To: design team
Subject: kick-off, NVMe OCuLink adapter card

Builders of low-profile rack servers want to use one free x16 PCIe slot for four NVMe drives on a backplane elsewhere in the chassis. We need a PCIe adapter card with four OCuLink ports inside the server, one per drive. Plan for 20,000 a year.

**Host and cables**
- The host splits its slot into four x4 links itself.
- Each drive must run at full PCIe 3.0 rate over a cable of up to 0.75 m.
- Ports take the standard OCuLink x4 plug, with 20 mm of straight room in front of each.
- A cable may be tugged with 20 N during service.

**Fit, fixed by the slot standard**
- Board at most 167.65 x 68.9 mm, 1.57 mm thick at the slot.
- Parts at most 14.47 mm high in front and 2.67 mm behind.
- Low-profile bracket, 18.42 mm wide and 79.2 mm long below its flange, for an M3 or 6-32 chassis screw.

**Running**
- Continuous duty. The host gives 2 m/s of air at up to 55 °C, flowing along the card and out at the rear panel. No fan on the card.
- No silicon above 120 °C.
- At most 12 W, all from the slot's 12 V.
- At most 75 g, because servers ship with the card fitted.

**Service**
- Installers set the lane split and the card's address by hand, without software or a soldering iron. Up to eight cards share one management bus.
- The management harness is four-way at 2.5 mm pitch. The factory programmer's plug is 2 x 5 at 2.54 mm.

**Cost and making**
Aim for a factory cost of 80 dollars. We are a board-assembly and light metalworking shop. Our narrowest punch is 0.9 mm, and we have no gang saw.

## Design

**What the slot and the cables ask**

Sixteen lanes come in at the card edge and leave as four groups of four. Three loads matter: the heat of whatever drives those lanes, in 55 °C air; a 20 N tug on a cable; and the shaking of a server shipped with the card in it.

A passive card is the cheapest layout. It puts the host's tracks, the slot, the card, 0.75 m of cable and the backplane into one signal-loss budget. A PCIe switch would restore the signals, but it also shares out lanes, which the host already does, and the 80 dollar aim leaves no room for an unused function. I choose a 16-lane retimer, which recovers each bit stream and sends it on afresh. It is a 20 x 13 mm ball-grid chip taking about 7 W.

The retimer's core needs about 1 V. A linear regulator from 12 V would burn 11 W for every watt delivered, so the 12 W limit calls for switching step-down stages. They aren't in the model yet, nor are the board's other small parts.

**Three sockets fit in a column, not four**

The sockets lie flat, 3.7 mm high, with their mouths away from the bracket. Each is 15.3 mm wide over its solder feet. Four side by side need 61.2 mm, but the board has only 56.15 mm between its shoulder and its top edge. Three at 17.75 mm pitch take 50.8 mm.

Two columns of two would put a second socket where the heat sink belongs, leaving about 22 mm of board height for the sink. So three sockets stand in a column at x = 124 mm, and the fourth sits nearer the bracket at x = 69.3 mm, along the top edge. Its mouth is 43.7 mm from the tails of the socket ahead. The price is that its cable must climb over that socket.

The four shell feet of a socket give 4 x 1.4 x 1.2 = 6.7 mm² of solder, so a 20 N tug shears them at about 3 MPa. Two slots at the far top corner take a cable tie, which can share the tug.

**Getting 7 W out without a fan**

The retimer sits above the card-edge fingers, near their middle, to keep the lanes short. Its sink is 37.5 mm square and 6.7 mm high. The upper edge stops 1.9 mm from the wall of the top socket, and the ear beside that socket clears it by about 0.8 mm.

Twelve fins, 1 mm thick at 3 mm pitch, run along the airflow. Nine cross cuts of 0.8 mm divide each into ten pins. The cuts cost no surface: ten pins give about 411 mm² per fin, against 392 mm² for a plain one, and each pin starts a fresh boundary layer.

Copper would spread heat better. At 4.1 cm³ it would add about 26 g and take the card from 63 to 89 g, over the limit. Aluminium 6063-T6 also extrudes readily, which suits the cost aim.

I estimate 6 K/W for the sink and 1.2 K/W for pad and package: 55 + 7 x 7.2 = 105 °C, ignoring the heat that the board carries away. If tests disappoint, there is 5.5 mm of unused height above the fins.

**Clamping the sink**

Glue would make the sink permanent, and screws need a driver and more time. Two nylon push pins in diagonal ears, 59 mm apart, go in by thumb. Each hole and barb also blocks tracks, so two are better than four.

A stainless spring under each pin head is squeezed from 5.3 to 3.3 mm. With 0.45 mm wire, a 3.65 mm mean diameter and 2.5 active coils its rate is 70,000 x 0.45⁴ / (8 x 3.65³ x 2.5) = 2.95 N/mm, so each pin gives 5.9 N. Together they hold the 11 g sink against about 100 g of acceleration. They press a 0.5 mm silicone pad onto the chip, which takes up unevenness.

**A bracket that also lets the air out**

The bracket is 0.86 mm DC01 steel, nickel plated. Two ears reach under the board and take M3 screws from above. Plain sheet would give 1.7 turns of thread, so each ear has a drawn collar that makes the thread 1.86 mm long, or 3.7 turns. The screws end 2.43 mm below the board.

Twenty-two vents, 4.8 mm square, open about 504 mm². The webs between them are 1.1 mm, wider than the sheet is thick. If all the slot's air left here, 68.9 x 18.42 mm at 2 m/s, it would speed up to about 5 m/s.

**Settings by finger**

Solder links would need an iron. Six three-post headers with push-on shunts tie each signal high or low. Three set the address, which gives 2³ = 8 cards, and three set the lane split. At 3.3 mm pitch, the 2.5 mm shunts stand 0.8 mm apart. A seventh header site is drilled and left empty. The management and programming headers match the given plugs.

**Making 20,000 a year**

- **Board:** eight layers of low-loss glass-epoxy, routed and bevelled, with parts reflowed on both faces. Inside corners are round for the router.
- **Bracket:** a progressive die, then tumbling and plating. The reliefs beside the ears are 0.9 mm wide, our narrowest punch.
- **Heat sink:** sawn from a finned extrusion. Without a gang saw, the mill makes the cross cuts, holes and outline in three vises with stops, so each load moves the pieces on by one. Then it is tumbled.
- **Pad:** die-cut from the roll.
- **Springs:** coiled with closed ends.
- **Bought:** retimer, sockets, headers, shunts, push pins and screws, all stock types to serve the cost aim.

**Order of assembly**

1. Reflow the retimer, sockets and surface-mount headers with the small parts.
2. Solder the jumper headers and fit the shunts.
3. Put a spring on each push pin, snap the pins into the sink's ears, and stick on the pad.
4. Let the barbs lead the sink into the board, and push both pins home.
5. Bring the bracket in from the end and drive two screws from above.

**Check against the brief**

- **Full rate over 0.75 m:** to be tested.
- **Board, 167.65 x 68.9 x 1.57 mm:** met at nominal size. Length and height stand at their limits, so their tolerances must run downward only.
- **Height in front, 14.47 mm:** met. Apart from the bracket, the tallest piece is the programming header at 9.0 mm.
- **Height behind, 2.67 mm:** 2.6 mm at the push-pin tips, without tolerance. The margin is only 0.07 mm, too little for a moulding unless the supplier guarantees it; otherwise a shorter pin is needed.
- **Bracket, 79.2 x 18.42 mm, M3 or 6-32 screw:** met, measured below the flange, with a 4.42 mm notch.
- **20 mm in front of each port:** met. The nearest socket ahead is 43.7 mm away, and the other three mouths face the board's end, 34.6 mm off.
- **Standard OCuLink x4 plug:** met, with SFF-8612 x4 sockets.
- **20 N tug:** to be tested.
- **120 °C:** to be tested; estimate 105 °C by the sink alone. The vents' resistance to the air needs the same test, with all cables plugged in upstream. The step-down chips' temperatures are still to be worked out.
- **Continuous duty:** not shown. The pins' ears reach about 55 + 7 x 6 = 97 °C, so the nylon's creep under 5.9 N must be worked out.
- **12 W from 12 V:** to be tested; estimate 9 W, or 0.75 A.
- **75 g:** open. The 63 g is an estimate, and one full 35 µm copper layer alone weighs 3.3 g. All eight layers and the small parts must be added up.
- **Settings by hand, eight addresses:** met.
- **Management and programming plugs:** met, with four posts at 2.5 mm and 2 x 5 at 2.54 mm.
- **80 dollars:** not costed; this needs prices for the retimer, board and sockets before release. Leaving out a switch, the extruded sink, the thumb-fitted pins and the stock connectors serve it.

One hazard stays open: with pins at two corners only, a thumb on a free corner can tip the sink onto the board and load the chip's edge. Outer tracks must keep clear there, and the sink needs a soft stop under each free corner.

design.py (build123d, millimetres) builds the pieces and their assembly, and ends with product, the parts list, where each made piece names the folder of its shop programs. Its other words: bodies: what moves as one, the first standing still; joins: how the copies of a body hold; joints: a tree, each at 0 in the pose drawn; holds_by: the pair that keeps a setting, or hand, or load; flexible: thin and springy; stops: copies that meet at the end of a range; springs: their two ends; order: each copy with the way it comes from, and how far; show: about six seconds of the product at work; stands: false if it is held, hung or bolted down; mounted: what a wall, door or bench holds; comes_out: pulls right out; part_of: the larger machine; yearly: how many are made in a year; spec: the ratings, loads, sizes and flows of such a product; tools: tool points with their payload.

FILE: design.py
"""Low-profile PCIe x16 retimer card with four OCuLink ports for NVMe drives."""

from math import radians, sqrt, tan

from build123d import *


UP = (Align.CENTER, Align.CENTER, Align.MIN)
DOWN = (Align.CENTER, Align.CENTER, Align.MAX)

# Board: PCIe CEM low-profile card; x runs from the bracket end, y from the tips of the fingers
BOARD_L, BOARD_H, BOARD_T = 167.65, 68.9, 1.57
SHOULDER_Y, FOOT_Y, FOOT_L = 12.75, 4.5, 15
GUARD_X0, GUARD_X1 = 33.35, 41.35
TAB_X0, TAB_L, TAB_CHAMFER = 45, 84.3, 0.5
KEY_X, KEY_W, KEY_DEPTH = 57.15, 1.9, 8.4
BEVEL, BEVEL_DEPTH = 20, 1.3
CORNER_R, ROUTER_R = 1, 0.6
SCREW_X, SCREW_YS, SCREW_HOLE = 7.5, (9.1, 53.3), 3.2
SCREWS = [(SCREW_X, y) for y in SCREW_YS]
TIE_X, TIE_YS, TIE_L, TIE_W = 163.7, (54.2, 66.2), 3.6, 1.7
TEST_AT, TEST_PITCH, TEST_HOLE = (166.2, 48.3), 1.5, 0.4
MASK = "#14684a"
BACK_ROOM = 2.6  # the push pins' tips under the board
TOP = BACK_ROOM + BOARD_T

# Bracket: PCIe CEM low-profile bracket; heights count from the board's top face
SHEET, BEND_R = 0.86, 0.5
FACE_X = KEY_X - 59.05
BRACKET_L, BRACKET_W, BRACKET_MID = 79.2, 18.42, 6.38
FLANGE_Y, FLANGE_L, FLANGE_SHIFT = 68.08, 11.84, 3.18
FLANGE_R_SMALL, FLANGE_R_LARGE = 1.2, 2.2
NOTCH_W, NOTCH_OUT, NOTCH_Z = 4.42, 6.35, 14.3
PEG_NOTCH_W, PEG_NOTCH_L, PEG_NOTCH_Z = 3.05, 5.08, 7
TONGUE_W, TONGUE_L, TONGUE_R, TONGUE_ANGLE, TONGUE_BEND_R = 10.19, 7.74, 1.9, 5, 2
NECK_L, STAMP_R = 1.7, 0.4
EAR_W = 8.4
RELIEF_W, RELIEF_TOP = 0.9, -0.6  # as wide as the narrowest punch
THREAD, COLLAR_H = 3, 1
VENT, VENT_PITCH, VENT_COUNT, VENT_Y = 4.8, 5.9, 11, 33.6

BRACKET_Z0, BRACKET_Z1 = BRACKET_MID - BRACKET_W / 2, BRACKET_MID + BRACKET_W / 2
TONGUE_Y = FLANGE_Y - BRACKET_L + TONGUE_L
TAPER = (BRACKET_W - TONGUE_W) / 2

# Binding-head screw, JIS B 1111 M3
HEAD_D, HEAD_H, HEAD_SIDE = 6.3, 1.9, 0.9
RECESS_D, RECESS_W, RECESS_DEPTH, RECESS_SLOPE, RECESS_TURN = 3.7, 0.7, 1.6, 52, -30
SCREW_L, SCREW_CHAMFER = 4, 0.3

# Retimer and its pad
CHIP_AT = (83.5, 33)  # under the middle of the heat sink
CHIP_L, CHIP_W, CHIP_H, BALL_H = 20, 13, 1.7, 0.3
BALL_COLS, BALL_ROWS, BALL_PITCH = 23, 15, 0.8
PAD_T, PAD_R = 0.5, 1

# Heat sink: a finned extrusion, cross-cut into pins
SINK, SINK_BASE, SINK_H = 37.5, 1.5, 6.7
FIN_COUNT, FIN_PITCH, FIN_T, FIN_ROOT_R = 12, 3, 1, 0.4
CUT_COUNT, CUT_W = 10, 0.8
PIN_SPAN, SINK_EAR_W, PIN_HOLE = 59, 7.6, 3.1
SINK_EAR_R = 2.2  # the cutter leaves the ears' roots round

CUT_PITCH = SINK / CUT_COUNT
FIELD_L = SINK - CUT_W
PIN_OFFSET = PIN_SPAN / 2 / sqrt(2)
PIN_PLACES = [(-PIN_OFFSET, PIN_OFFSET), (PIN_OFFSET, -PIN_OFFSET)]
PUSH_PINS = [(CHIP_AT[0] + x, CHIP_AT[1] + y) for x, y in PIN_PLACES]
SINK_Z = CHIP_H + PAD_T

# Push pin and spring
PIN_D, PIN_HEAD_D, PIN_HEAD_H, PIN_HEAD_R = 2.9, 5.2, 1.3, 0.4
BARB_W, BARB_LAND, BARB_ANGLE, SLIT_W, SLIT_L = 3.8, 0.3, 19, 1.6, 7
SPRING_D, SPRING_WIRE, SPRING_L, SPRING_FREE, SPRING_COILS = 4.1, 0.45, 3.3, 5.3, 2.5
SPRING_Z = SINK_Z + SINK_BASE

# OCuLink x4 right-angle socket, SFF-8612; its origin is the middle of the shell's rear edge, the mouth faces +x
PORT_X, PORT_Y, PORT_PITCH, TOP_PORT_X = 124, 60.1, 17.75, 69.3
PORT_L, PORT_W, PORT_H, SHELL_T = 9, 12.9, 3.7, 0.3
SKIRT_Z, FOOT_XS, FOOT_W, FOOT_OUT = 1.6, (0.7, 5.1), 1.4, 1.2
LUG_H, SCALLOP = 0.6, 0.8
LATCH_X, LATCH_L, LATCH_W = 7.6, 1.2, 1.7
LANCE_X, LANCE_L, LANCE_W, LANCE_CUT = 1.9, 1.9, 1.1, 0.3
REAR_NOTCH_Y, REAR_NOTCH_W, REAR_NOTCH_L = 3.7, 3.2, 0.4
CONTACTS, CONTACT_PITCH, CONTACT_W, CONTACT_T = 21, 0.5, 0.2, 0.15
ROW_B_X, TAIL_L, KNEE_LEAN, KNEE_R = -1.4, 1.2, 0.3, 0.4
ROW_A_X, CONTACT_TIP_X = 1, 7.5
HOUSING_L, BLADE_TIP_X, BLADE_Z, BLADE_T, BLADE_LEAD = 4.4, 8.2, 2.2, 0.7, 0.25
PEG_X, PEG_Y, PEG_D, PEG_L, PEG_HOLE = 2.9, 5.7, 0.9, 1, 1
PORTS = [(TOP_PORT_X, PORT_Y)] + [(PORT_X, PORT_Y - k * PORT_PITCH) for k in range(3)]

# Pin headers and shunts, 0.64 square posts at 2.54
PITCH, POST, POST_HOLE, POST_L, POST_POINT, BASE_H, BASE_NICK = 2.54, 0.64, 1, 6, 0.2, 2.5, 0.6
POST_TAIL, POST_SEAT = 3, 0.6  # the posts are pressed into their bases
JUMPER_X, JUMPER_Y, JUMPER_PITCH = 24, 64.2, 3.3
SHUNT_SIDES = (1, 1, 1, -1, -1, -1)
SHUNT_W, SHUNT_L, SHUNT_H, SHUNT_R = 2.5, 5, 6, 0.25
WELL_W, WELL_DEPTH, PROBE_W = 1.5, 1.5, 1.6
GROOVE_Z, GROOVE_H, GROOVE_DEPTH = 4.7, 0.9, 0.2
CLIP_T, CLIP_L, CLIP_H, CLIP_GRIP = 0.2, 3.7, 5, 0.02
JUMPERS = [(JUMPER_X + k * JUMPER_PITCH, JUMPER_Y) for k in range(len(SHUNT_SIDES))]
SPARE_JUMPER = (JUMPER_X - JUMPER_PITCH, JUMPER_Y)
JTAG_AT, JTAG_ROWS, JTAG_LIFT, JTAG_H, JTAG_REACH = (8.3, 28.4), 5, 0.8, 9, 3.7

# Shrouded management header, four posts at 2.5
SMB_AT, SMB_L, SMB_W, SMB_H, SMB_WALL, SMB_FLOOR = (11.6, 64.7), 12.4, 4.9, 7.2, 0.7, 2.6
SMB_PITCH, SMB_POSTS, SMB_POST_Y, SMB_POST_H, SMB_REACH = 2.5, 4, -0.5, 6.6, 2.3
SMB_NOTCH_W, SMB_NOTCH_H, SMB_OPENING, SMB_CHAMFER, SMB_KEY = 1.6, 1.2, 6.2, 0.9, 0.8


def row(count, pitch):
    """Evenly spaced offsets about zero."""
    return [(k - (count - 1) / 2) * pitch for k in range(count)]


def round_corners(sketch, places, radius):
    """Fillets the corners of a sketch that lie at the given places."""
    fillet([sketch.vertices().sort_by_distance((*place, 0))[0] for place in places], radius)


def board_outline():
    tab_x1, key_x0, key_x1 = TAB_X0 + TAB_L, KEY_X - KEY_W / 2, KEY_X + KEY_W / 2
    gap = TAB_X0 - GUARD_X1
    with BuildSketch() as outline:
        Polygon((0, FOOT_Y), (FOOT_L, FOOT_Y), (FOOT_L, SHOULDER_Y), (GUARD_X0, SHOULDER_Y), (GUARD_X0, FOOT_Y),
                (TAB_X0, FOOT_Y), (TAB_X0, 0), (tab_x1, 0), (tab_x1, SHOULDER_Y), (BOARD_L, SHOULDER_Y),
                (BOARD_L, BOARD_H), (0, BOARD_H), align=None)
        with Locations((GUARD_X1 + gap / 2, 0)):
            SlotOverall(2 * SHOULDER_Y, gap, rotation=90, mode=Mode.SUBTRACT)
        with Locations((KEY_X, 0)):
            SlotOverall(2 * KEY_DEPTH, KEY_W, rotation=90, mode=Mode.SUBTRACT)
        chamfer(outline.vertices().group_by(Axis.Y)[0], TAB_CHAMFER)
        round_corners(outline, [(0, FOOT_Y), (FOOT_L, FOOT_Y), (GUARD_X0, FOOT_Y), (GUARD_X1, FOOT_Y),
                                (BOARD_L, SHOULDER_Y), (BOARD_L, BOARD_H), (0, BOARD_H)], CORNER_R)
        round_corners(outline, [(FOOT_L, SHOULDER_Y), (GUARD_X0, SHOULDER_Y), (tab_x1, SHOULDER_Y)], ROUTER_R)
        with Locations([(TIE_X, y) for y in TIE_YS]):
            RectangleRounded(TIE_L, TIE_W, ROUTER_R, mode=Mode.SUBTRACT)
    return outline.sketch


def make_board():
    holes = [(SCREW_HOLE, SCREWS), (PIN_HOLE, PUSH_PINS),
             (TEST_HOLE, [(TEST_AT[0], TEST_AT[1] + y) for y in row(3, TEST_PITCH)]),
             (POST_HOLE, [(x, y + dy) for x, y in [SPARE_JUMPER, *JUMPERS] for dy in row(3, PITCH)]),
             (PEG_HOLE, [(x + PEG_X, y + dy) for x, y in PORTS for dy in (-PEG_Y, PEG_Y)])]
    drop = BEVEL_DEPTH * tan(radians(BEVEL))
    outline = board_outline()
    with BuildPart() as board:
        with BuildSketch():
            add(outline)
            for diameter, places in holes:
                with Locations(places):
                    Circle(diameter / 2, mode=Mode.SUBTRACT)
        extrude(amount=BOARD_T)
        with BuildSketch(Plane.YZ.offset(TAB_X0)):
            Polygon((0, 0), (BEVEL_DEPTH, 0), (0, drop), align=None)
            Polygon((0, BOARD_T), (0, BOARD_T - drop), (BEVEL_DEPTH, BOARD_T), align=None)
        extrude(amount=TAB_L, mode=Mode.SUBTRACT)
    return board.part


def make_bracket():
    inner_x, flange_x = FACE_X + SHEET, FACE_X - FLANGE_L
    plate_y, ear_z = FLANGE_Y - BEND_R, -BOARD_T + BEND_R
    flange_z0, flange_z1 = BRACKET_Z0 + FLANGE_SHIFT, BRACKET_Z1 + FLANGE_SHIFT
    tongue_z0, tongue_z1 = BRACKET_Z0 + TAPER, BRACKET_Z1 - TAPER
    neck_y = plate_y - NECK_L
    with BuildPart() as bracket:
        # plate with its vents, and a relief on both sides of each ear
        with BuildSketch(Plane.YZ.offset(FACE_X)) as plate:
            bevels = [(TONGUE_Y + TAPER, BRACKET_Z1), (TONGUE_Y + TAPER, BRACKET_Z0),
                      (neck_y - FLANGE_SHIFT, BRACKET_Z0), (neck_y, flange_z0)]
            Polygon((TONGUE_Y, tongue_z0), *bevels[1:], (plate_y, flange_z0), (plate_y, BRACKET_Z1), bevels[0],
                    (TONGUE_Y, tongue_z1), align=None)
            round_corners(plate, bevels, STAMP_R)
            with Locations([(y, BRACKET_Z0) for y in SCREW_YS]):
                Rectangle(EAR_W + 2 * RELIEF_W, 2 * (ear_z - BRACKET_Z0), mode=Mode.SUBTRACT)
                with GridLocations(EAR_W + RELIEF_W, 0, 2, 1):
                    SlotOverall(2 * (RELIEF_TOP - BRACKET_Z0), RELIEF_W, rotation=90, mode=Mode.SUBTRACT)
            with Locations((VENT_Y, BRACKET_MID)), GridLocations(VENT_PITCH, VENT_PITCH, VENT_COUNT, 2):
                RectangleRounded(VENT, VENT, STAMP_R, mode=Mode.SUBTRACT)
        extrude(amount=SHEET)

        # flange, with notches for the chassis screw and the locating peg
        revolve(bracket.faces().sort_by(Axis.Y)[-1], Axis((FACE_X - BEND_R, plate_y, 0), (0, 0, 1)), 90)
        with BuildSketch(Plane.XZ.offset(-FLANGE_Y)) as flange:
            root_x = FACE_X - BEND_R
            Polygon((flange_x, flange_z0), (root_x, flange_z0), (root_x, flange_z1), (flange_x, flange_z1), align=None)
            with Locations((FACE_X - NOTCH_OUT, flange_z1)):
                SlotCenterToCenter(2 * (flange_z1 - NOTCH_Z), NOTCH_W, rotation=90, mode=Mode.SUBTRACT)
            with Locations((flange_x, PEG_NOTCH_Z)):
                RectangleRounded(2 * PEG_NOTCH_L, PEG_NOTCH_W, STAMP_R, mode=Mode.SUBTRACT)
            round_corners(flange, [(flange_x, flange_z0), (root_x, flange_z1)], FLANGE_R_LARGE)
            round_corners(flange, [(flange_x, flange_z1)], FLANGE_R_SMALL)
            round_corners(flange, [(FACE_X - NOTCH_OUT + x, flange_z1) for x in row(2, NOTCH_W)]
                          + [(flange_x, PEG_NOTCH_Z + z) for z in row(2, PEG_NOTCH_W)], STAMP_R)
        extrude(amount=-SHEET)

        # tongue, cranked outward into the chassis slit
        crank = Axis((FACE_X - TONGUE_BEND_R, TONGUE_Y, 0), (0, 0, -1))
        revolve(bracket.faces().sort_by(Axis.Y)[0], crank, TONGUE_ANGLE)
        straight = TONGUE_L - radians(TONGUE_ANGLE) * TONGUE_BEND_R
        with BuildSketch(Plane.YZ.offset(FACE_X)) as tongue:
            with Locations((TONGUE_Y - straight / 2, BRACKET_MID)):
                Rectangle(straight, TONGUE_W)
            fillet(tongue.vertices().group_by(Axis.X)[0], TONGUE_R)
        add(extrude(amount=SHEET, mode=Mode.PRIVATE).rotate(crank, TONGUE_ANGLE))

        # ears under the board, with drawn and tapped collars
        roots = bracket.faces().filter_by(Plane.XY).filter_by_position(Axis.Z, ear_z - 0.01, ear_z + 0.01)
        revolve(roots, Axis((inner_x + BEND_R, 0, ear_z), (0, -1, 0)), 90)
        with BuildSketch(Plane.XY.offset(-BOARD_T)):
            with Locations(SCREWS):
                Rectangle(SCREW_X - inner_x - BEND_R, EAR_W, align=(Align.MAX, Align.CENTER))
                Circle(EAR_W / 2)
        extrude(amount=-SHEET)
        with Locations([(*screw, -BOARD_T) for screw in SCREWS]):
            Cylinder((THREAD + SHEET) / 2, SHEET + COLLAR_H, align=DOWN)
            Cylinder(THREAD / 2, SHEET + COLLAR_H, align=DOWN, mode=Mode.SUBTRACT)
    return bracket.part


def make_screw():
    with BuildPart() as screw:
        with BuildSketch(Plane.XZ):
            with BuildLine():
                Polyline((0, HEAD_H), (0, -SCREW_L), (THREAD / 2 - SCREW_CHAMFER, -SCREW_L),
                         (THREAD / 2, SCREW_CHAMFER - SCREW_L), (THREAD / 2, 0), (HEAD_D / 2, 0), (HEAD_D / 2, HEAD_SIDE))
                TangentArc((0, HEAD_H), (HEAD_D / 2, HEAD_SIDE), tangent=(1, 0))
            make_face()
        revolve(axis=Axis.Z)
        for plane in (Plane.XZ, Plane.YZ):
            with BuildSketch(plane), Locations((0, HEAD_H)):
                Trapezoid(RECESS_D, RECESS_DEPTH, RECESS_SLOPE, rotation=180, align=(Align.CENTER, Align.MIN))
            extrude(amount=RECESS_W / 2, both=True, mode=Mode.SUBTRACT)
    return screw.part


def make_retimer():
    with BuildPart() as chip:
        Box(BALL_COLS * BALL_PITCH, BALL_ROWS * BALL_PITCH, BALL_H, align=UP)  # the field of balls
        with Locations((0, 0, BALL_H)):
            Box(CHIP_L, CHIP_W, CHIP_H - BALL_H, align=UP)
    return chip.part


def make_thermal_pad():
    with BuildPart() as pad:
        with BuildSketch():
            RectangleRounded(CHIP_L, CHIP_W, PAD_R)
        extrude(amount=PAD_T)
    return pad.part


def sink_outline():
    with BuildSketch() as outline:
        Rectangle(SINK, SINK)
        SlotCenterToCenter(PIN_SPAN, SINK_EAR_W, rotation=-45)
        side = SINK / 2 - SINK_EAR_W / sqrt(2)
        roots = [(-SINK / 2, side), (-side, SINK / 2), (SINK / 2, -side), (side, -SINK / 2)]
        round_corners(outline, roots, SINK_EAR_R)
    return outline.sketch


def sink_profile(width):
    """The extruded section: a base of the given width with its fins."""
    with BuildSketch() as profile:
        Rectangle(width, SINK_BASE, align=(Align.CENTER, Align.MIN))
        with GridLocations(FIN_PITCH, 0, FIN_COUNT, 1):
            Rectangle(FIN_T, SINK_H, align=(Align.CENTER, Align.MIN))
        fillet(profile.vertices().group_by(Axis.Y)[-1], FIN_ROOT_R)
        fillet(profile.vertices().group_by(Axis.Y)[1].sort_by(Axis.X)[1:-1], FIN_ROOT_R)
    return profile.sketch


def make_heat_sink():
    outline, profile = sink_outline(), sink_profile(SINK)
    with BuildPart() as sink:
        with BuildSketch(Plane.YZ):
            add(profile)
        extrude(amount=FIELD_L / 2, both=True)
        with Locations([(x, 0, SINK_BASE) for x in row(CUT_COUNT - 1, CUT_PITCH)]):
            Box(CUT_W, SINK, SINK_H, align=UP, mode=Mode.SUBTRACT)
        with BuildSketch():
            add(outline)
            with Locations(PIN_PLACES):
                Circle(PIN_HOLE / 2, mode=Mode.SUBTRACT)
        extrude(amount=SINK_BASE)
    return sink.part


def make_push_pin():
    """The origin lies at the barb's shoulder, which bears under the board."""
    grip = BOARD_T + SPRING_Z + SPRING_L
    with BuildPart() as pin:
        Cylinder(PIN_D / 2, grip, align=UP)
        with Locations((0, 0, grip)):
            Cylinder(PIN_HEAD_D / 2, PIN_HEAD_H, align=UP)
        fillet(pin.edges().sort_by(Axis.Z)[-1], PIN_HEAD_R)
        # the barb stands out only the way that the slit closes, and passes its hole before the tips of the legs meet
        with BuildSketch():
            SlotOverall(BARB_W, PIN_D, rotation=90)
        extrude(amount=-BARB_LAND)
        extrude(pin.faces().sort_by(Axis.Z)[0], BACK_ROOM - BARB_LAND, taper=BARB_ANGLE)
        with Locations((0, 0, -BACK_ROOM)):
            Box(PIN_D, SLIT_W, SLIT_L, align=UP, mode=Mode.SUBTRACT)
    return pin.part


def make_spring():
    # the room that the coils take
    with BuildPart() as spring:
        Cylinder(SPRING_D / 2, SPRING_L, align=UP)
        Hole(SPRING_D / 2 - SPRING_WIRE)
    return spring.part


def make_port_shell():
    with BuildPart() as shell:
        with BuildSketch(Plane.YZ) as section:
            Rectangle(PORT_W, PORT_H, align=(Align.CENTER, Align.MIN))
            Rectangle(PORT_W - 2 * SHELL_T, PORT_H - SHELL_T, align=(Align.CENTER, Align.MIN), mode=Mode.SUBTRACT)
            fillet(section.vertices().group_by(Axis.Y)[-1], 2 * SHELL_T)
            round_corners(section, [(y, PORT_H - SHELL_T) for y in row(2, PORT_W - 2 * SHELL_T)], SHELL_T)
        extrude(amount=PORT_L)
        # the skirt is cut away between the four solder feet
        with BuildSketch(Plane.XZ):
            Rectangle(PORT_L, SKIRT_Z, align=Align.MIN)
            with Locations((sum(FOOT_XS) / 2 + FOOT_W / 2, SKIRT_Z)):
                RectangleRounded(FOOT_W, 2 * LUG_H, SHELL_T)
            with Locations([(x, 0) for x in FOOT_XS]):
                Rectangle(FOOT_W, 2 * SKIRT_Z, mode=Mode.SUBTRACT)
            with Locations((FOOT_XS[0] + FOOT_W, SKIRT_Z)):
                RectangleRounded(SCALLOP, 2 * SCALLOP, SHELL_T, mode=Mode.SUBTRACT)
        extrude(amount=PORT_W, both=True, mode=Mode.SUBTRACT)
        with Locations([(x, y, 0) for x in FOOT_XS for y in row(2, PORT_W + FOOT_OUT)]):
            Box(FOOT_W, FOOT_OUT, SHELL_T, align=UP)
        # notches in the roof's rear edge, windows for the plug's latch hooks, and lances that key the housing
        with BuildSketch(Plane.XY.offset(PORT_H)):
            with Locations((0, -REAR_NOTCH_Y), (0, REAR_NOTCH_Y)):
                Rectangle(2 * REAR_NOTCH_L, REAR_NOTCH_W)
            with Locations([(LATCH_X, y) for y in row(2, PORT_W - LATCH_W)]):
                Rectangle(LATCH_L, LATCH_W)
            for side in (-1, 1):
                with Locations((LANCE_X, side * (PORT_W / 2 - LANCE_W - LANCE_CUT))):
                    Rectangle(LANCE_L, LANCE_W)
                    with Locations((0, side * LANCE_CUT)):
                        Rectangle(LANCE_L - 2 * LANCE_CUT, LANCE_W, mode=Mode.SUBTRACT)
        extrude(amount=-2 * SHELL_T, mode=Mode.SUBTRACT)
    return shell.part


def make_port_contacts():
    """Row B runs over the blade and out at the rear; row A runs under it."""
    over, under = BLADE_Z + BLADE_T / 2 + CONTACT_T / 2, BLADE_Z - BLADE_T / 2 - CONTACT_T / 2
    with BuildPart() as contacts:
        for tail_x, height in ((ROW_B_X, over), (ROW_A_X, under)):
            knee = tail_x + TAIL_L / 2
            with BuildSketch(Plane.XZ):
                with BuildLine():
                    FilletPolyline((knee - TAIL_L, CONTACT_T / 2), (knee, CONTACT_T / 2), (knee + KNEE_LEAN, height),
                                   (CONTACT_TIP_X, height), radius=KNEE_R)
                trace(line_width=CONTACT_T)
            strip = extrude(amount=CONTACT_W / 2, both=True, mode=Mode.PRIVATE)
            with GridLocations(0, CONTACT_PITCH, 1, CONTACTS):
                add(strip)
    return contacts.part


def make_port_housing():
    width, height = PORT_W - 2 * SHELL_T, PORT_H - SHELL_T
    contacts = make_port_contacts()
    with BuildPart() as housing:
        with Locations((HOUSING_L / 2, 0, 0)):
            Box(HOUSING_L, width, height, align=UP)
        fillet(housing.edges().filter_by(Axis.X).group_by(Axis.Z)[-1], SHELL_T)
        # the shell alone guides the plug over the blade, until it bottoms on the housing
        with BuildSketch(Plane.YZ.offset(HOUSING_L)), Locations((0, BLADE_Z)):
            Rectangle((CONTACTS + 1) * CONTACT_PITCH, BLADE_T)
        extrude(amount=BLADE_TIP_X - HOUSING_L)
        chamfer(housing.edges().group_by(Axis.X)[-1], BLADE_LEAD)
        with Locations([(PEG_X, y, 0) for y in (-PEG_Y, PEG_Y)]):
            Cylinder(PEG_D / 2, PEG_L, align=DOWN)
        add(contacts, mode=Mode.SUBTRACT)
    return housing.part

def header_base(columns, rows):
    with BuildPart() as base:
        with BuildSketch():
            with GridLocations(0, PITCH, 1, rows):
                Rectangle(columns * PITCH, PITCH)
            with GridLocations(columns * PITCH, PITCH, 2, rows + 1):
                Rectangle(BASE_NICK, BASE_NICK, rotation=45, mode=Mode.SUBTRACT)
            with GridLocations(PITCH, PITCH, columns, rows):
                Rectangle(POST_SEAT, POST_SEAT, mode=Mode.SUBTRACT)
        extrude(amount=BASE_H)
    return base.part


def post(bottom, top):
    with BuildPart() as pin:
        with Locations((0, 0, bottom)):
            Box(POST, POST, top - bottom, align=UP)
        chamfer(pin.edges().group_by(Axis.Z)[-1], POST_POINT)
    return pin.part


def make_jumper_base():
    return header_base(1, 3)


def make_jumper_posts():
    pin = post(-POST_TAIL, BASE_H + POST_L)
    with BuildPart() as posts:
        with GridLocations(0, PITCH, 1, 3):
            add(pin)
    return posts.part


def make_shunt():
    with BuildPart() as shunt:
        Box(SHUNT_W, SHUNT_L, SHUNT_H, align=UP)
        fillet(shunt.edges().filter_by(Axis.Z), SHUNT_R)
        Box(POST + 2 * (CLIP_T - CLIP_GRIP), CLIP_L, SHUNT_H, align=UP, mode=Mode.SUBTRACT)
        with Locations((0, 0, SHUNT_H)):
            Box(WELL_W, CLIP_L, WELL_DEPTH, align=DOWN, mode=Mode.SUBTRACT)
            Box(SHUNT_W, PROBE_W, WELL_DEPTH, align=DOWN, mode=Mode.SUBTRACT)  # probe notch
        with Locations([(0, y, GROOVE_Z) for y in row(2, SHUNT_L)]):
            Box(SHUNT_W, 2 * GROOVE_DEPTH, GROOVE_H, mode=Mode.SUBTRACT)  # finger grooves
    return shunt.part


def make_shunt_clip():
    """Two leaves that grip both posts, tied between them."""
    gap = POST - 2 * CLIP_GRIP
    with BuildPart() as clip:
        Box(gap + 2 * CLIP_T, CLIP_L, CLIP_H, align=UP)
        Box(gap, CLIP_L, CLIP_H - CLIP_T, align=UP, mode=Mode.SUBTRACT)
        with GridLocations(0, PITCH, 1, 2):
            Box(gap, CLIP_L - PITCH, CLIP_H, align=UP, mode=Mode.SUBTRACT)
    return clip.part


def make_jtag_base():
    return header_base(2, JTAG_ROWS)


def make_jtag_posts():
    pin = post(0, JTAG_H)
    with BuildPart() as posts:
        with GridLocations(PITCH, PITCH, 2, JTAG_ROWS):
            add(pin)
        with GridLocations(JTAG_REACH + PITCH / 2, PITCH, 2, JTAG_ROWS):
            Box(JTAG_REACH - PITCH / 2, POST, POST, align=UP)
    return posts.part


def make_smb_housing():
    with BuildPart() as housing:
        with BuildSketch() as plan:
            Rectangle(SMB_L, SMB_W)
            chamfer(plan.vertices().group_by(Axis.Y)[0], SMB_CHAMFER)
        extrude(amount=SMB_H)
        with BuildSketch(Plane.XY.offset(SMB_FLOOR)):
            offset(plan.sketch, -SMB_WALL, kind=Kind.INTERSECTION)
            with Locations((0, SMB_W / 2)):
                Rectangle(SMB_OPENING, SMB_W)
            with Locations((0, -SMB_W / 2), (-SMB_L / 2, 0), (SMB_L / 2, 0)):
                Rectangle(SMB_KEY, SMB_KEY)  # key grooves
        extrude(amount=SMB_H, mode=Mode.SUBTRACT)
        with GridLocations(SMB_PITCH, 0, SMB_POSTS, 1):
            Box(SMB_NOTCH_W, SMB_W, SMB_NOTCH_H, align=UP, mode=Mode.SUBTRACT)
            with Locations((0, SMB_POST_Y)):
                Box(POST_SEAT, POST_SEAT, SMB_H, align=UP, mode=Mode.SUBTRACT)
    return housing.part


def make_smb_posts():
    pin = post(0, SMB_POST_H)
    with BuildPart() as posts:
        for k, x in enumerate(row(SMB_POSTS, SMB_PITCH)):
            with Locations((x, SMB_POST_Y)):
                add(pin)
                Box(POST, SMB_REACH, POST, align=(Align.CENTER, Align.MIN if k % 2 else Align.MAX, Align.MIN))
    return posts.part


def on_board(place, height=0):
    return Location((*place, TOP + height))


if __name__ == "__main__":
    screw, push_pin, spring = make_screw(), make_push_pin(), make_spring()
    shell, housing, contacts = make_port_shell(), make_port_housing(), make_port_contacts()
    jumper_base, jumper_posts, shunt, clip = make_jumper_base(), make_jumper_posts(), make_shunt(), make_shunt_clip()
    shunts = [on_board((x, y + side * PITCH / 2), BASE_H) for (x, y), side in zip(JUMPERS, SHUNT_SIDES)]
    assembly = Compound(children=[
        on_board((0, 0), -BOARD_T) * make_board(),  # Board-1
        on_board((0, 0)) * make_bracket(),  # Bracket-1
        *[on_board(place) * Rot(0, 0, RECESS_TURN) * screw for place in SCREWS],  # Bracket screw
        on_board(CHIP_AT) * make_retimer(),  # Retimer-1
        on_board(CHIP_AT, CHIP_H) * make_thermal_pad(),  # Thermal pad-1
        on_board(CHIP_AT, SINK_Z) * make_heat_sink(),  # Heat sink-1
        *[on_board(place, -BOARD_T) * push_pin for place in PUSH_PINS],  # Push pin
        *[on_board(place, SPRING_Z) * spring for place in PUSH_PINS],  # Spring
        *[on_board(place) * shell for place in PORTS],  # Port shell
        *[on_board(place) * housing for place in PORTS],  # Port housing
        *[on_board(place) * contacts for place in PORTS],  # Port contacts
        *[on_board(place) * jumper_base for place in JUMPERS],  # Jumper base
        *[on_board(place) * jumper_posts for place in JUMPERS],  # Jumper posts
        *[place * shunt for place in shunts],  # Shunt
        *[place * clip for place in shunts],  # Shunt clip
        on_board(JTAG_AT, JTAG_LIFT) * make_jtag_base(),  # JTAG base-1
        on_board(JTAG_AT) * make_jtag_posts(),  # JTAG posts-1
        on_board(SMB_AT) * make_smb_housing(),  # SMBus housing-1
        on_board(SMB_AT) * make_smb_posts(),  # SMBus posts-1
    ])

OCULINK = "OCuLink x4 right-angle socket SFF-8612, 42 contacts"
JUMPER = "pin header 1 x 3, 2.54"
SHUNT = "jumper shunt 2.54, open top"
JTAG = "pin header 2 x 5, 2.54, surface mount"
SMBUS = "shrouded header 1 x 4, 2.5, surface mount"
PORT_NUMBERS, JUMPER_NUMBERS = range(1, len(PORTS) + 1), range(1, len(JUMPERS) + 1)

product = {
    "name": "Low-profile PCIe x16 NVMe retimer card with four OCuLink ports",
    "yearly": 20000,
    "pieces": {
        # a low-loss grade of glass-epoxy
        "Board": {"folder": "board", "material": "FR4", "finish": f"{MASK} plastic"},
        "Bracket": {"folder": "bracket", "material": "steel DC01", "finish": "nickel"},
        "Heat sink": {"folder": "heat_sink", "material": "aluminium 6063-T6", "finish": "aluminium"},
        # ceramic-filled to 3 W/mK, with an adhesive face; the springs squeeze it by a tenth
        "Thermal pad": {"folder": "thermal_pad", "material": "silicone", "finish": "grey rubber"},
        # hard-drawn spring wire
        "Spring": {"folder": "spring", "material": "stainless steel 304", "finish": "stainless steel"},
        "Bracket screw": {"bought": "binding head screw M3 x 4, cross recess, JIS B 1111", "material": "steel", "finish": "nickel",
                          "threads": [{"male": True, "d": THREAD, "pitch": 0.5, "from": [0, 0, 0], "to": [0, 0, -SCREW_L]}]},
        "Push pin": {"bought": "nylon heat sink push pin 3 mm", "material": "PA6", "finish": "white plastic", "flexible": True},
        "Retimer": {"bought": "PCIe 3.0 16-lane retimer, BGA 345, 20 x 13, 7 W", "finish": "black plastic", "grams": 1},
        "Port shell": {"bought": OCULINK, "material": "stainless steel 304", "finish": "nickel"},
        "Port housing": {"bought": OCULINK, "material": "LCP", "finish": "black plastic", "grams": 0.3},
        # tinned at the tails, gold where the plug touches
        "Port contacts": {"bought": OCULINK, "material": "phosphor bronze", "finish": "tin"},
        "Jumper base": {"bought": JUMPER, "material": "PBT-GF30 V0", "finish": "black plastic"},
        "Jumper posts": {"bought": JUMPER, "material": "brass C260", "finish": "gold"},
        "Shunt": {"bought": SHUNT, "material": "PBT-GF30 V0", "finish": "#2348b0 plastic"},
        "Shunt clip": {"bought": SHUNT, "material": "phosphor bronze", "finish": "gold", "flexible": True},
        "JTAG base": {"bought": JTAG, "material": "LCP", "finish": "black plastic", "grams": 0.25},
        "JTAG posts": {"bought": JTAG, "material": "brass C260", "finish": "gold"},
        "SMBus housing": {"bought": SMBUS, "material": "LCP", "finish": "#e6dfc8 plastic", "grams": 0.35},
        "SMBus posts": {"bought": SMBUS, "material": "brass C260", "finish": "tin"},
    },
    "bodies": {"card": ["Board-1"], **{f"shunt {k}": [f"Shunt-{k}", f"Shunt clip-{k}"] for k in JUMPER_NUMBERS}},
    "joins": [
        *[[copy, "Board-1", "solder"] for copy in ("Retimer-1", "JTAG posts-1", "SMBus posts-1")],
        *[[f"Port {part}-{k}", "Board-1", "solder"] for k in PORT_NUMBERS for part in ("shell", "contacts")],
        *[[f"Jumper posts-{k}", "Board-1", "solder"] for k in JUMPER_NUMBERS],
        ["JTAG base-1", "JTAG posts-1", "press"], ["SMBus housing-1", "SMBus posts-1", "press"],
        *[[f"Jumper base-{k}", f"Jumper posts-{k}", "press"] for k in JUMPER_NUMBERS],
        ["Thermal pad-1", "Heat sink-1", "glue"],
        ["Push pin-1", "Board-1", "snap"], ["Push pin-2", "Board-1", "snap"],
    ],
    "joints": [{"name": f"jumper {k}", "type": "slide", "on": "card", "moves": f"shunt {k}", "at": [*JUMPERS[k - 1], TOP + BASE_H],
                "axis": [0, 0, 1], "range": [0, POST_L + 2], "comes_out": True, "holds_by": [f"Shunt clip-{k}", f"Jumper posts-{k}"]}
               for k in JUMPER_NUMBERS],
    "stops": [{"joint": f"jumper {k}", "at": 0, "between": [f"Shunt-{k}", f"Jumper base-{k}"]} for k in JUMPER_NUMBERS],
    "springs": [{"copy": f"Spring-{k + 1}", "from": ["card", [*place, TOP + SPRING_Z]], "to": ["card", [*place, TOP + SPRING_Z + SPRING_L]]}
                for k, place in enumerate(PUSH_PINS)],
    # the retimer, sockets and surface-mount headers are reflowed together with the board's own parts
    "order": [
        {"put": ["Board-1"]},
        {"put": ["Retimer-1"], "from": [0, 0, 1], "travel": 10},
        *[{"put": [f"Port {part}-{k}" for part in ("shell", "housing", "contacts")], "from": [0, 0, 1], "travel": 10} for k in PORT_NUMBERS],
        {"put": ["JTAG base-1", "JTAG posts-1"], "from": [0, 0, 1], "travel": 15},
        {"put": ["SMBus housing-1", "SMBus posts-1"], "from": [0, 0, 1], "travel": 15},
        *[{"put": [f"Jumper base-{k}", f"Jumper posts-{k}"], "from": [0, 0, 1], "travel": 15} for k in JUMPER_NUMBERS],
        *[{"put": [f"Shunt-{k}", f"Shunt clip-{k}"], "from": [0, 0, 1], "travel": 15} for k in JUMPER_NUMBERS],
        # pins and springs are snapped captive into the ears first, so that the barbs lead the sink to its place
        *[{"group": f"pin {k}", "steps": [{"put": [f"Push pin-{k}"]}, {"put": [f"Spring-{k}"], "from": [0, 0, -1], "travel": 15}]} for k in (1, 2)],
        {"group": "sink", "steps": [{"put": ["Heat sink-1"]},
                                    *[{"put": [f"@pin {k}"], "from": [0, 0, 1], "travel": 20} for k in (1, 2)],
                                    {"put": ["Thermal pad-1"], "from": [0, 0, -1], "travel": 10}]},
        {"put": ["@sink"], "from": [0, 0, 1], "travel": 20},
        {"put": ["Bracket-1"], "from": [-1, 0, 0], "travel": 20},
        {"put": ["Bracket screw-1", "Bracket screw-2"], "from": [0, 0, 1], "travel": 20},
    ],
    "show": [{"move": {f"jumper {k}": POST_L + 2}, "seconds": 1} for k in (4, 5, 6)]
    + [{"move": {f"jumper {k}": 0}, "seconds": 1} for k in (4, 5, 6)],
    # the server's slot holds the card's edge as well
    "stands": False, "mounted": ["Bracket-1"], "part_of": "rack server",
    "spec": {
        "size": [BOARD_L + FLANGE_L - FACE_X, BRACKET_L + SHEET, None], "grams": 63,
        "volts": 12, "watts": 9, "ambient": 55, "celsius": [10, 55],
        "mates": [["Board-1", "PCIe card"], ["Bracket-1", "PCIe bracket"], ["Port shell-1", "OCuLink SFF-8612 x4"]],
        "swap": {"pull": [0, 1, 0], "grip": "Bracket-1", "tools": True},
        # the retimer sets the air that the host must give: 2 m/s at 55 C, which is 2.6 l/s through the slot and keeps it under 110 C
        "air": {"in": [1, 0, 0], "watts": 9, "inlet": 55, "m_s": 2, "rise": 2.9},
    },
}
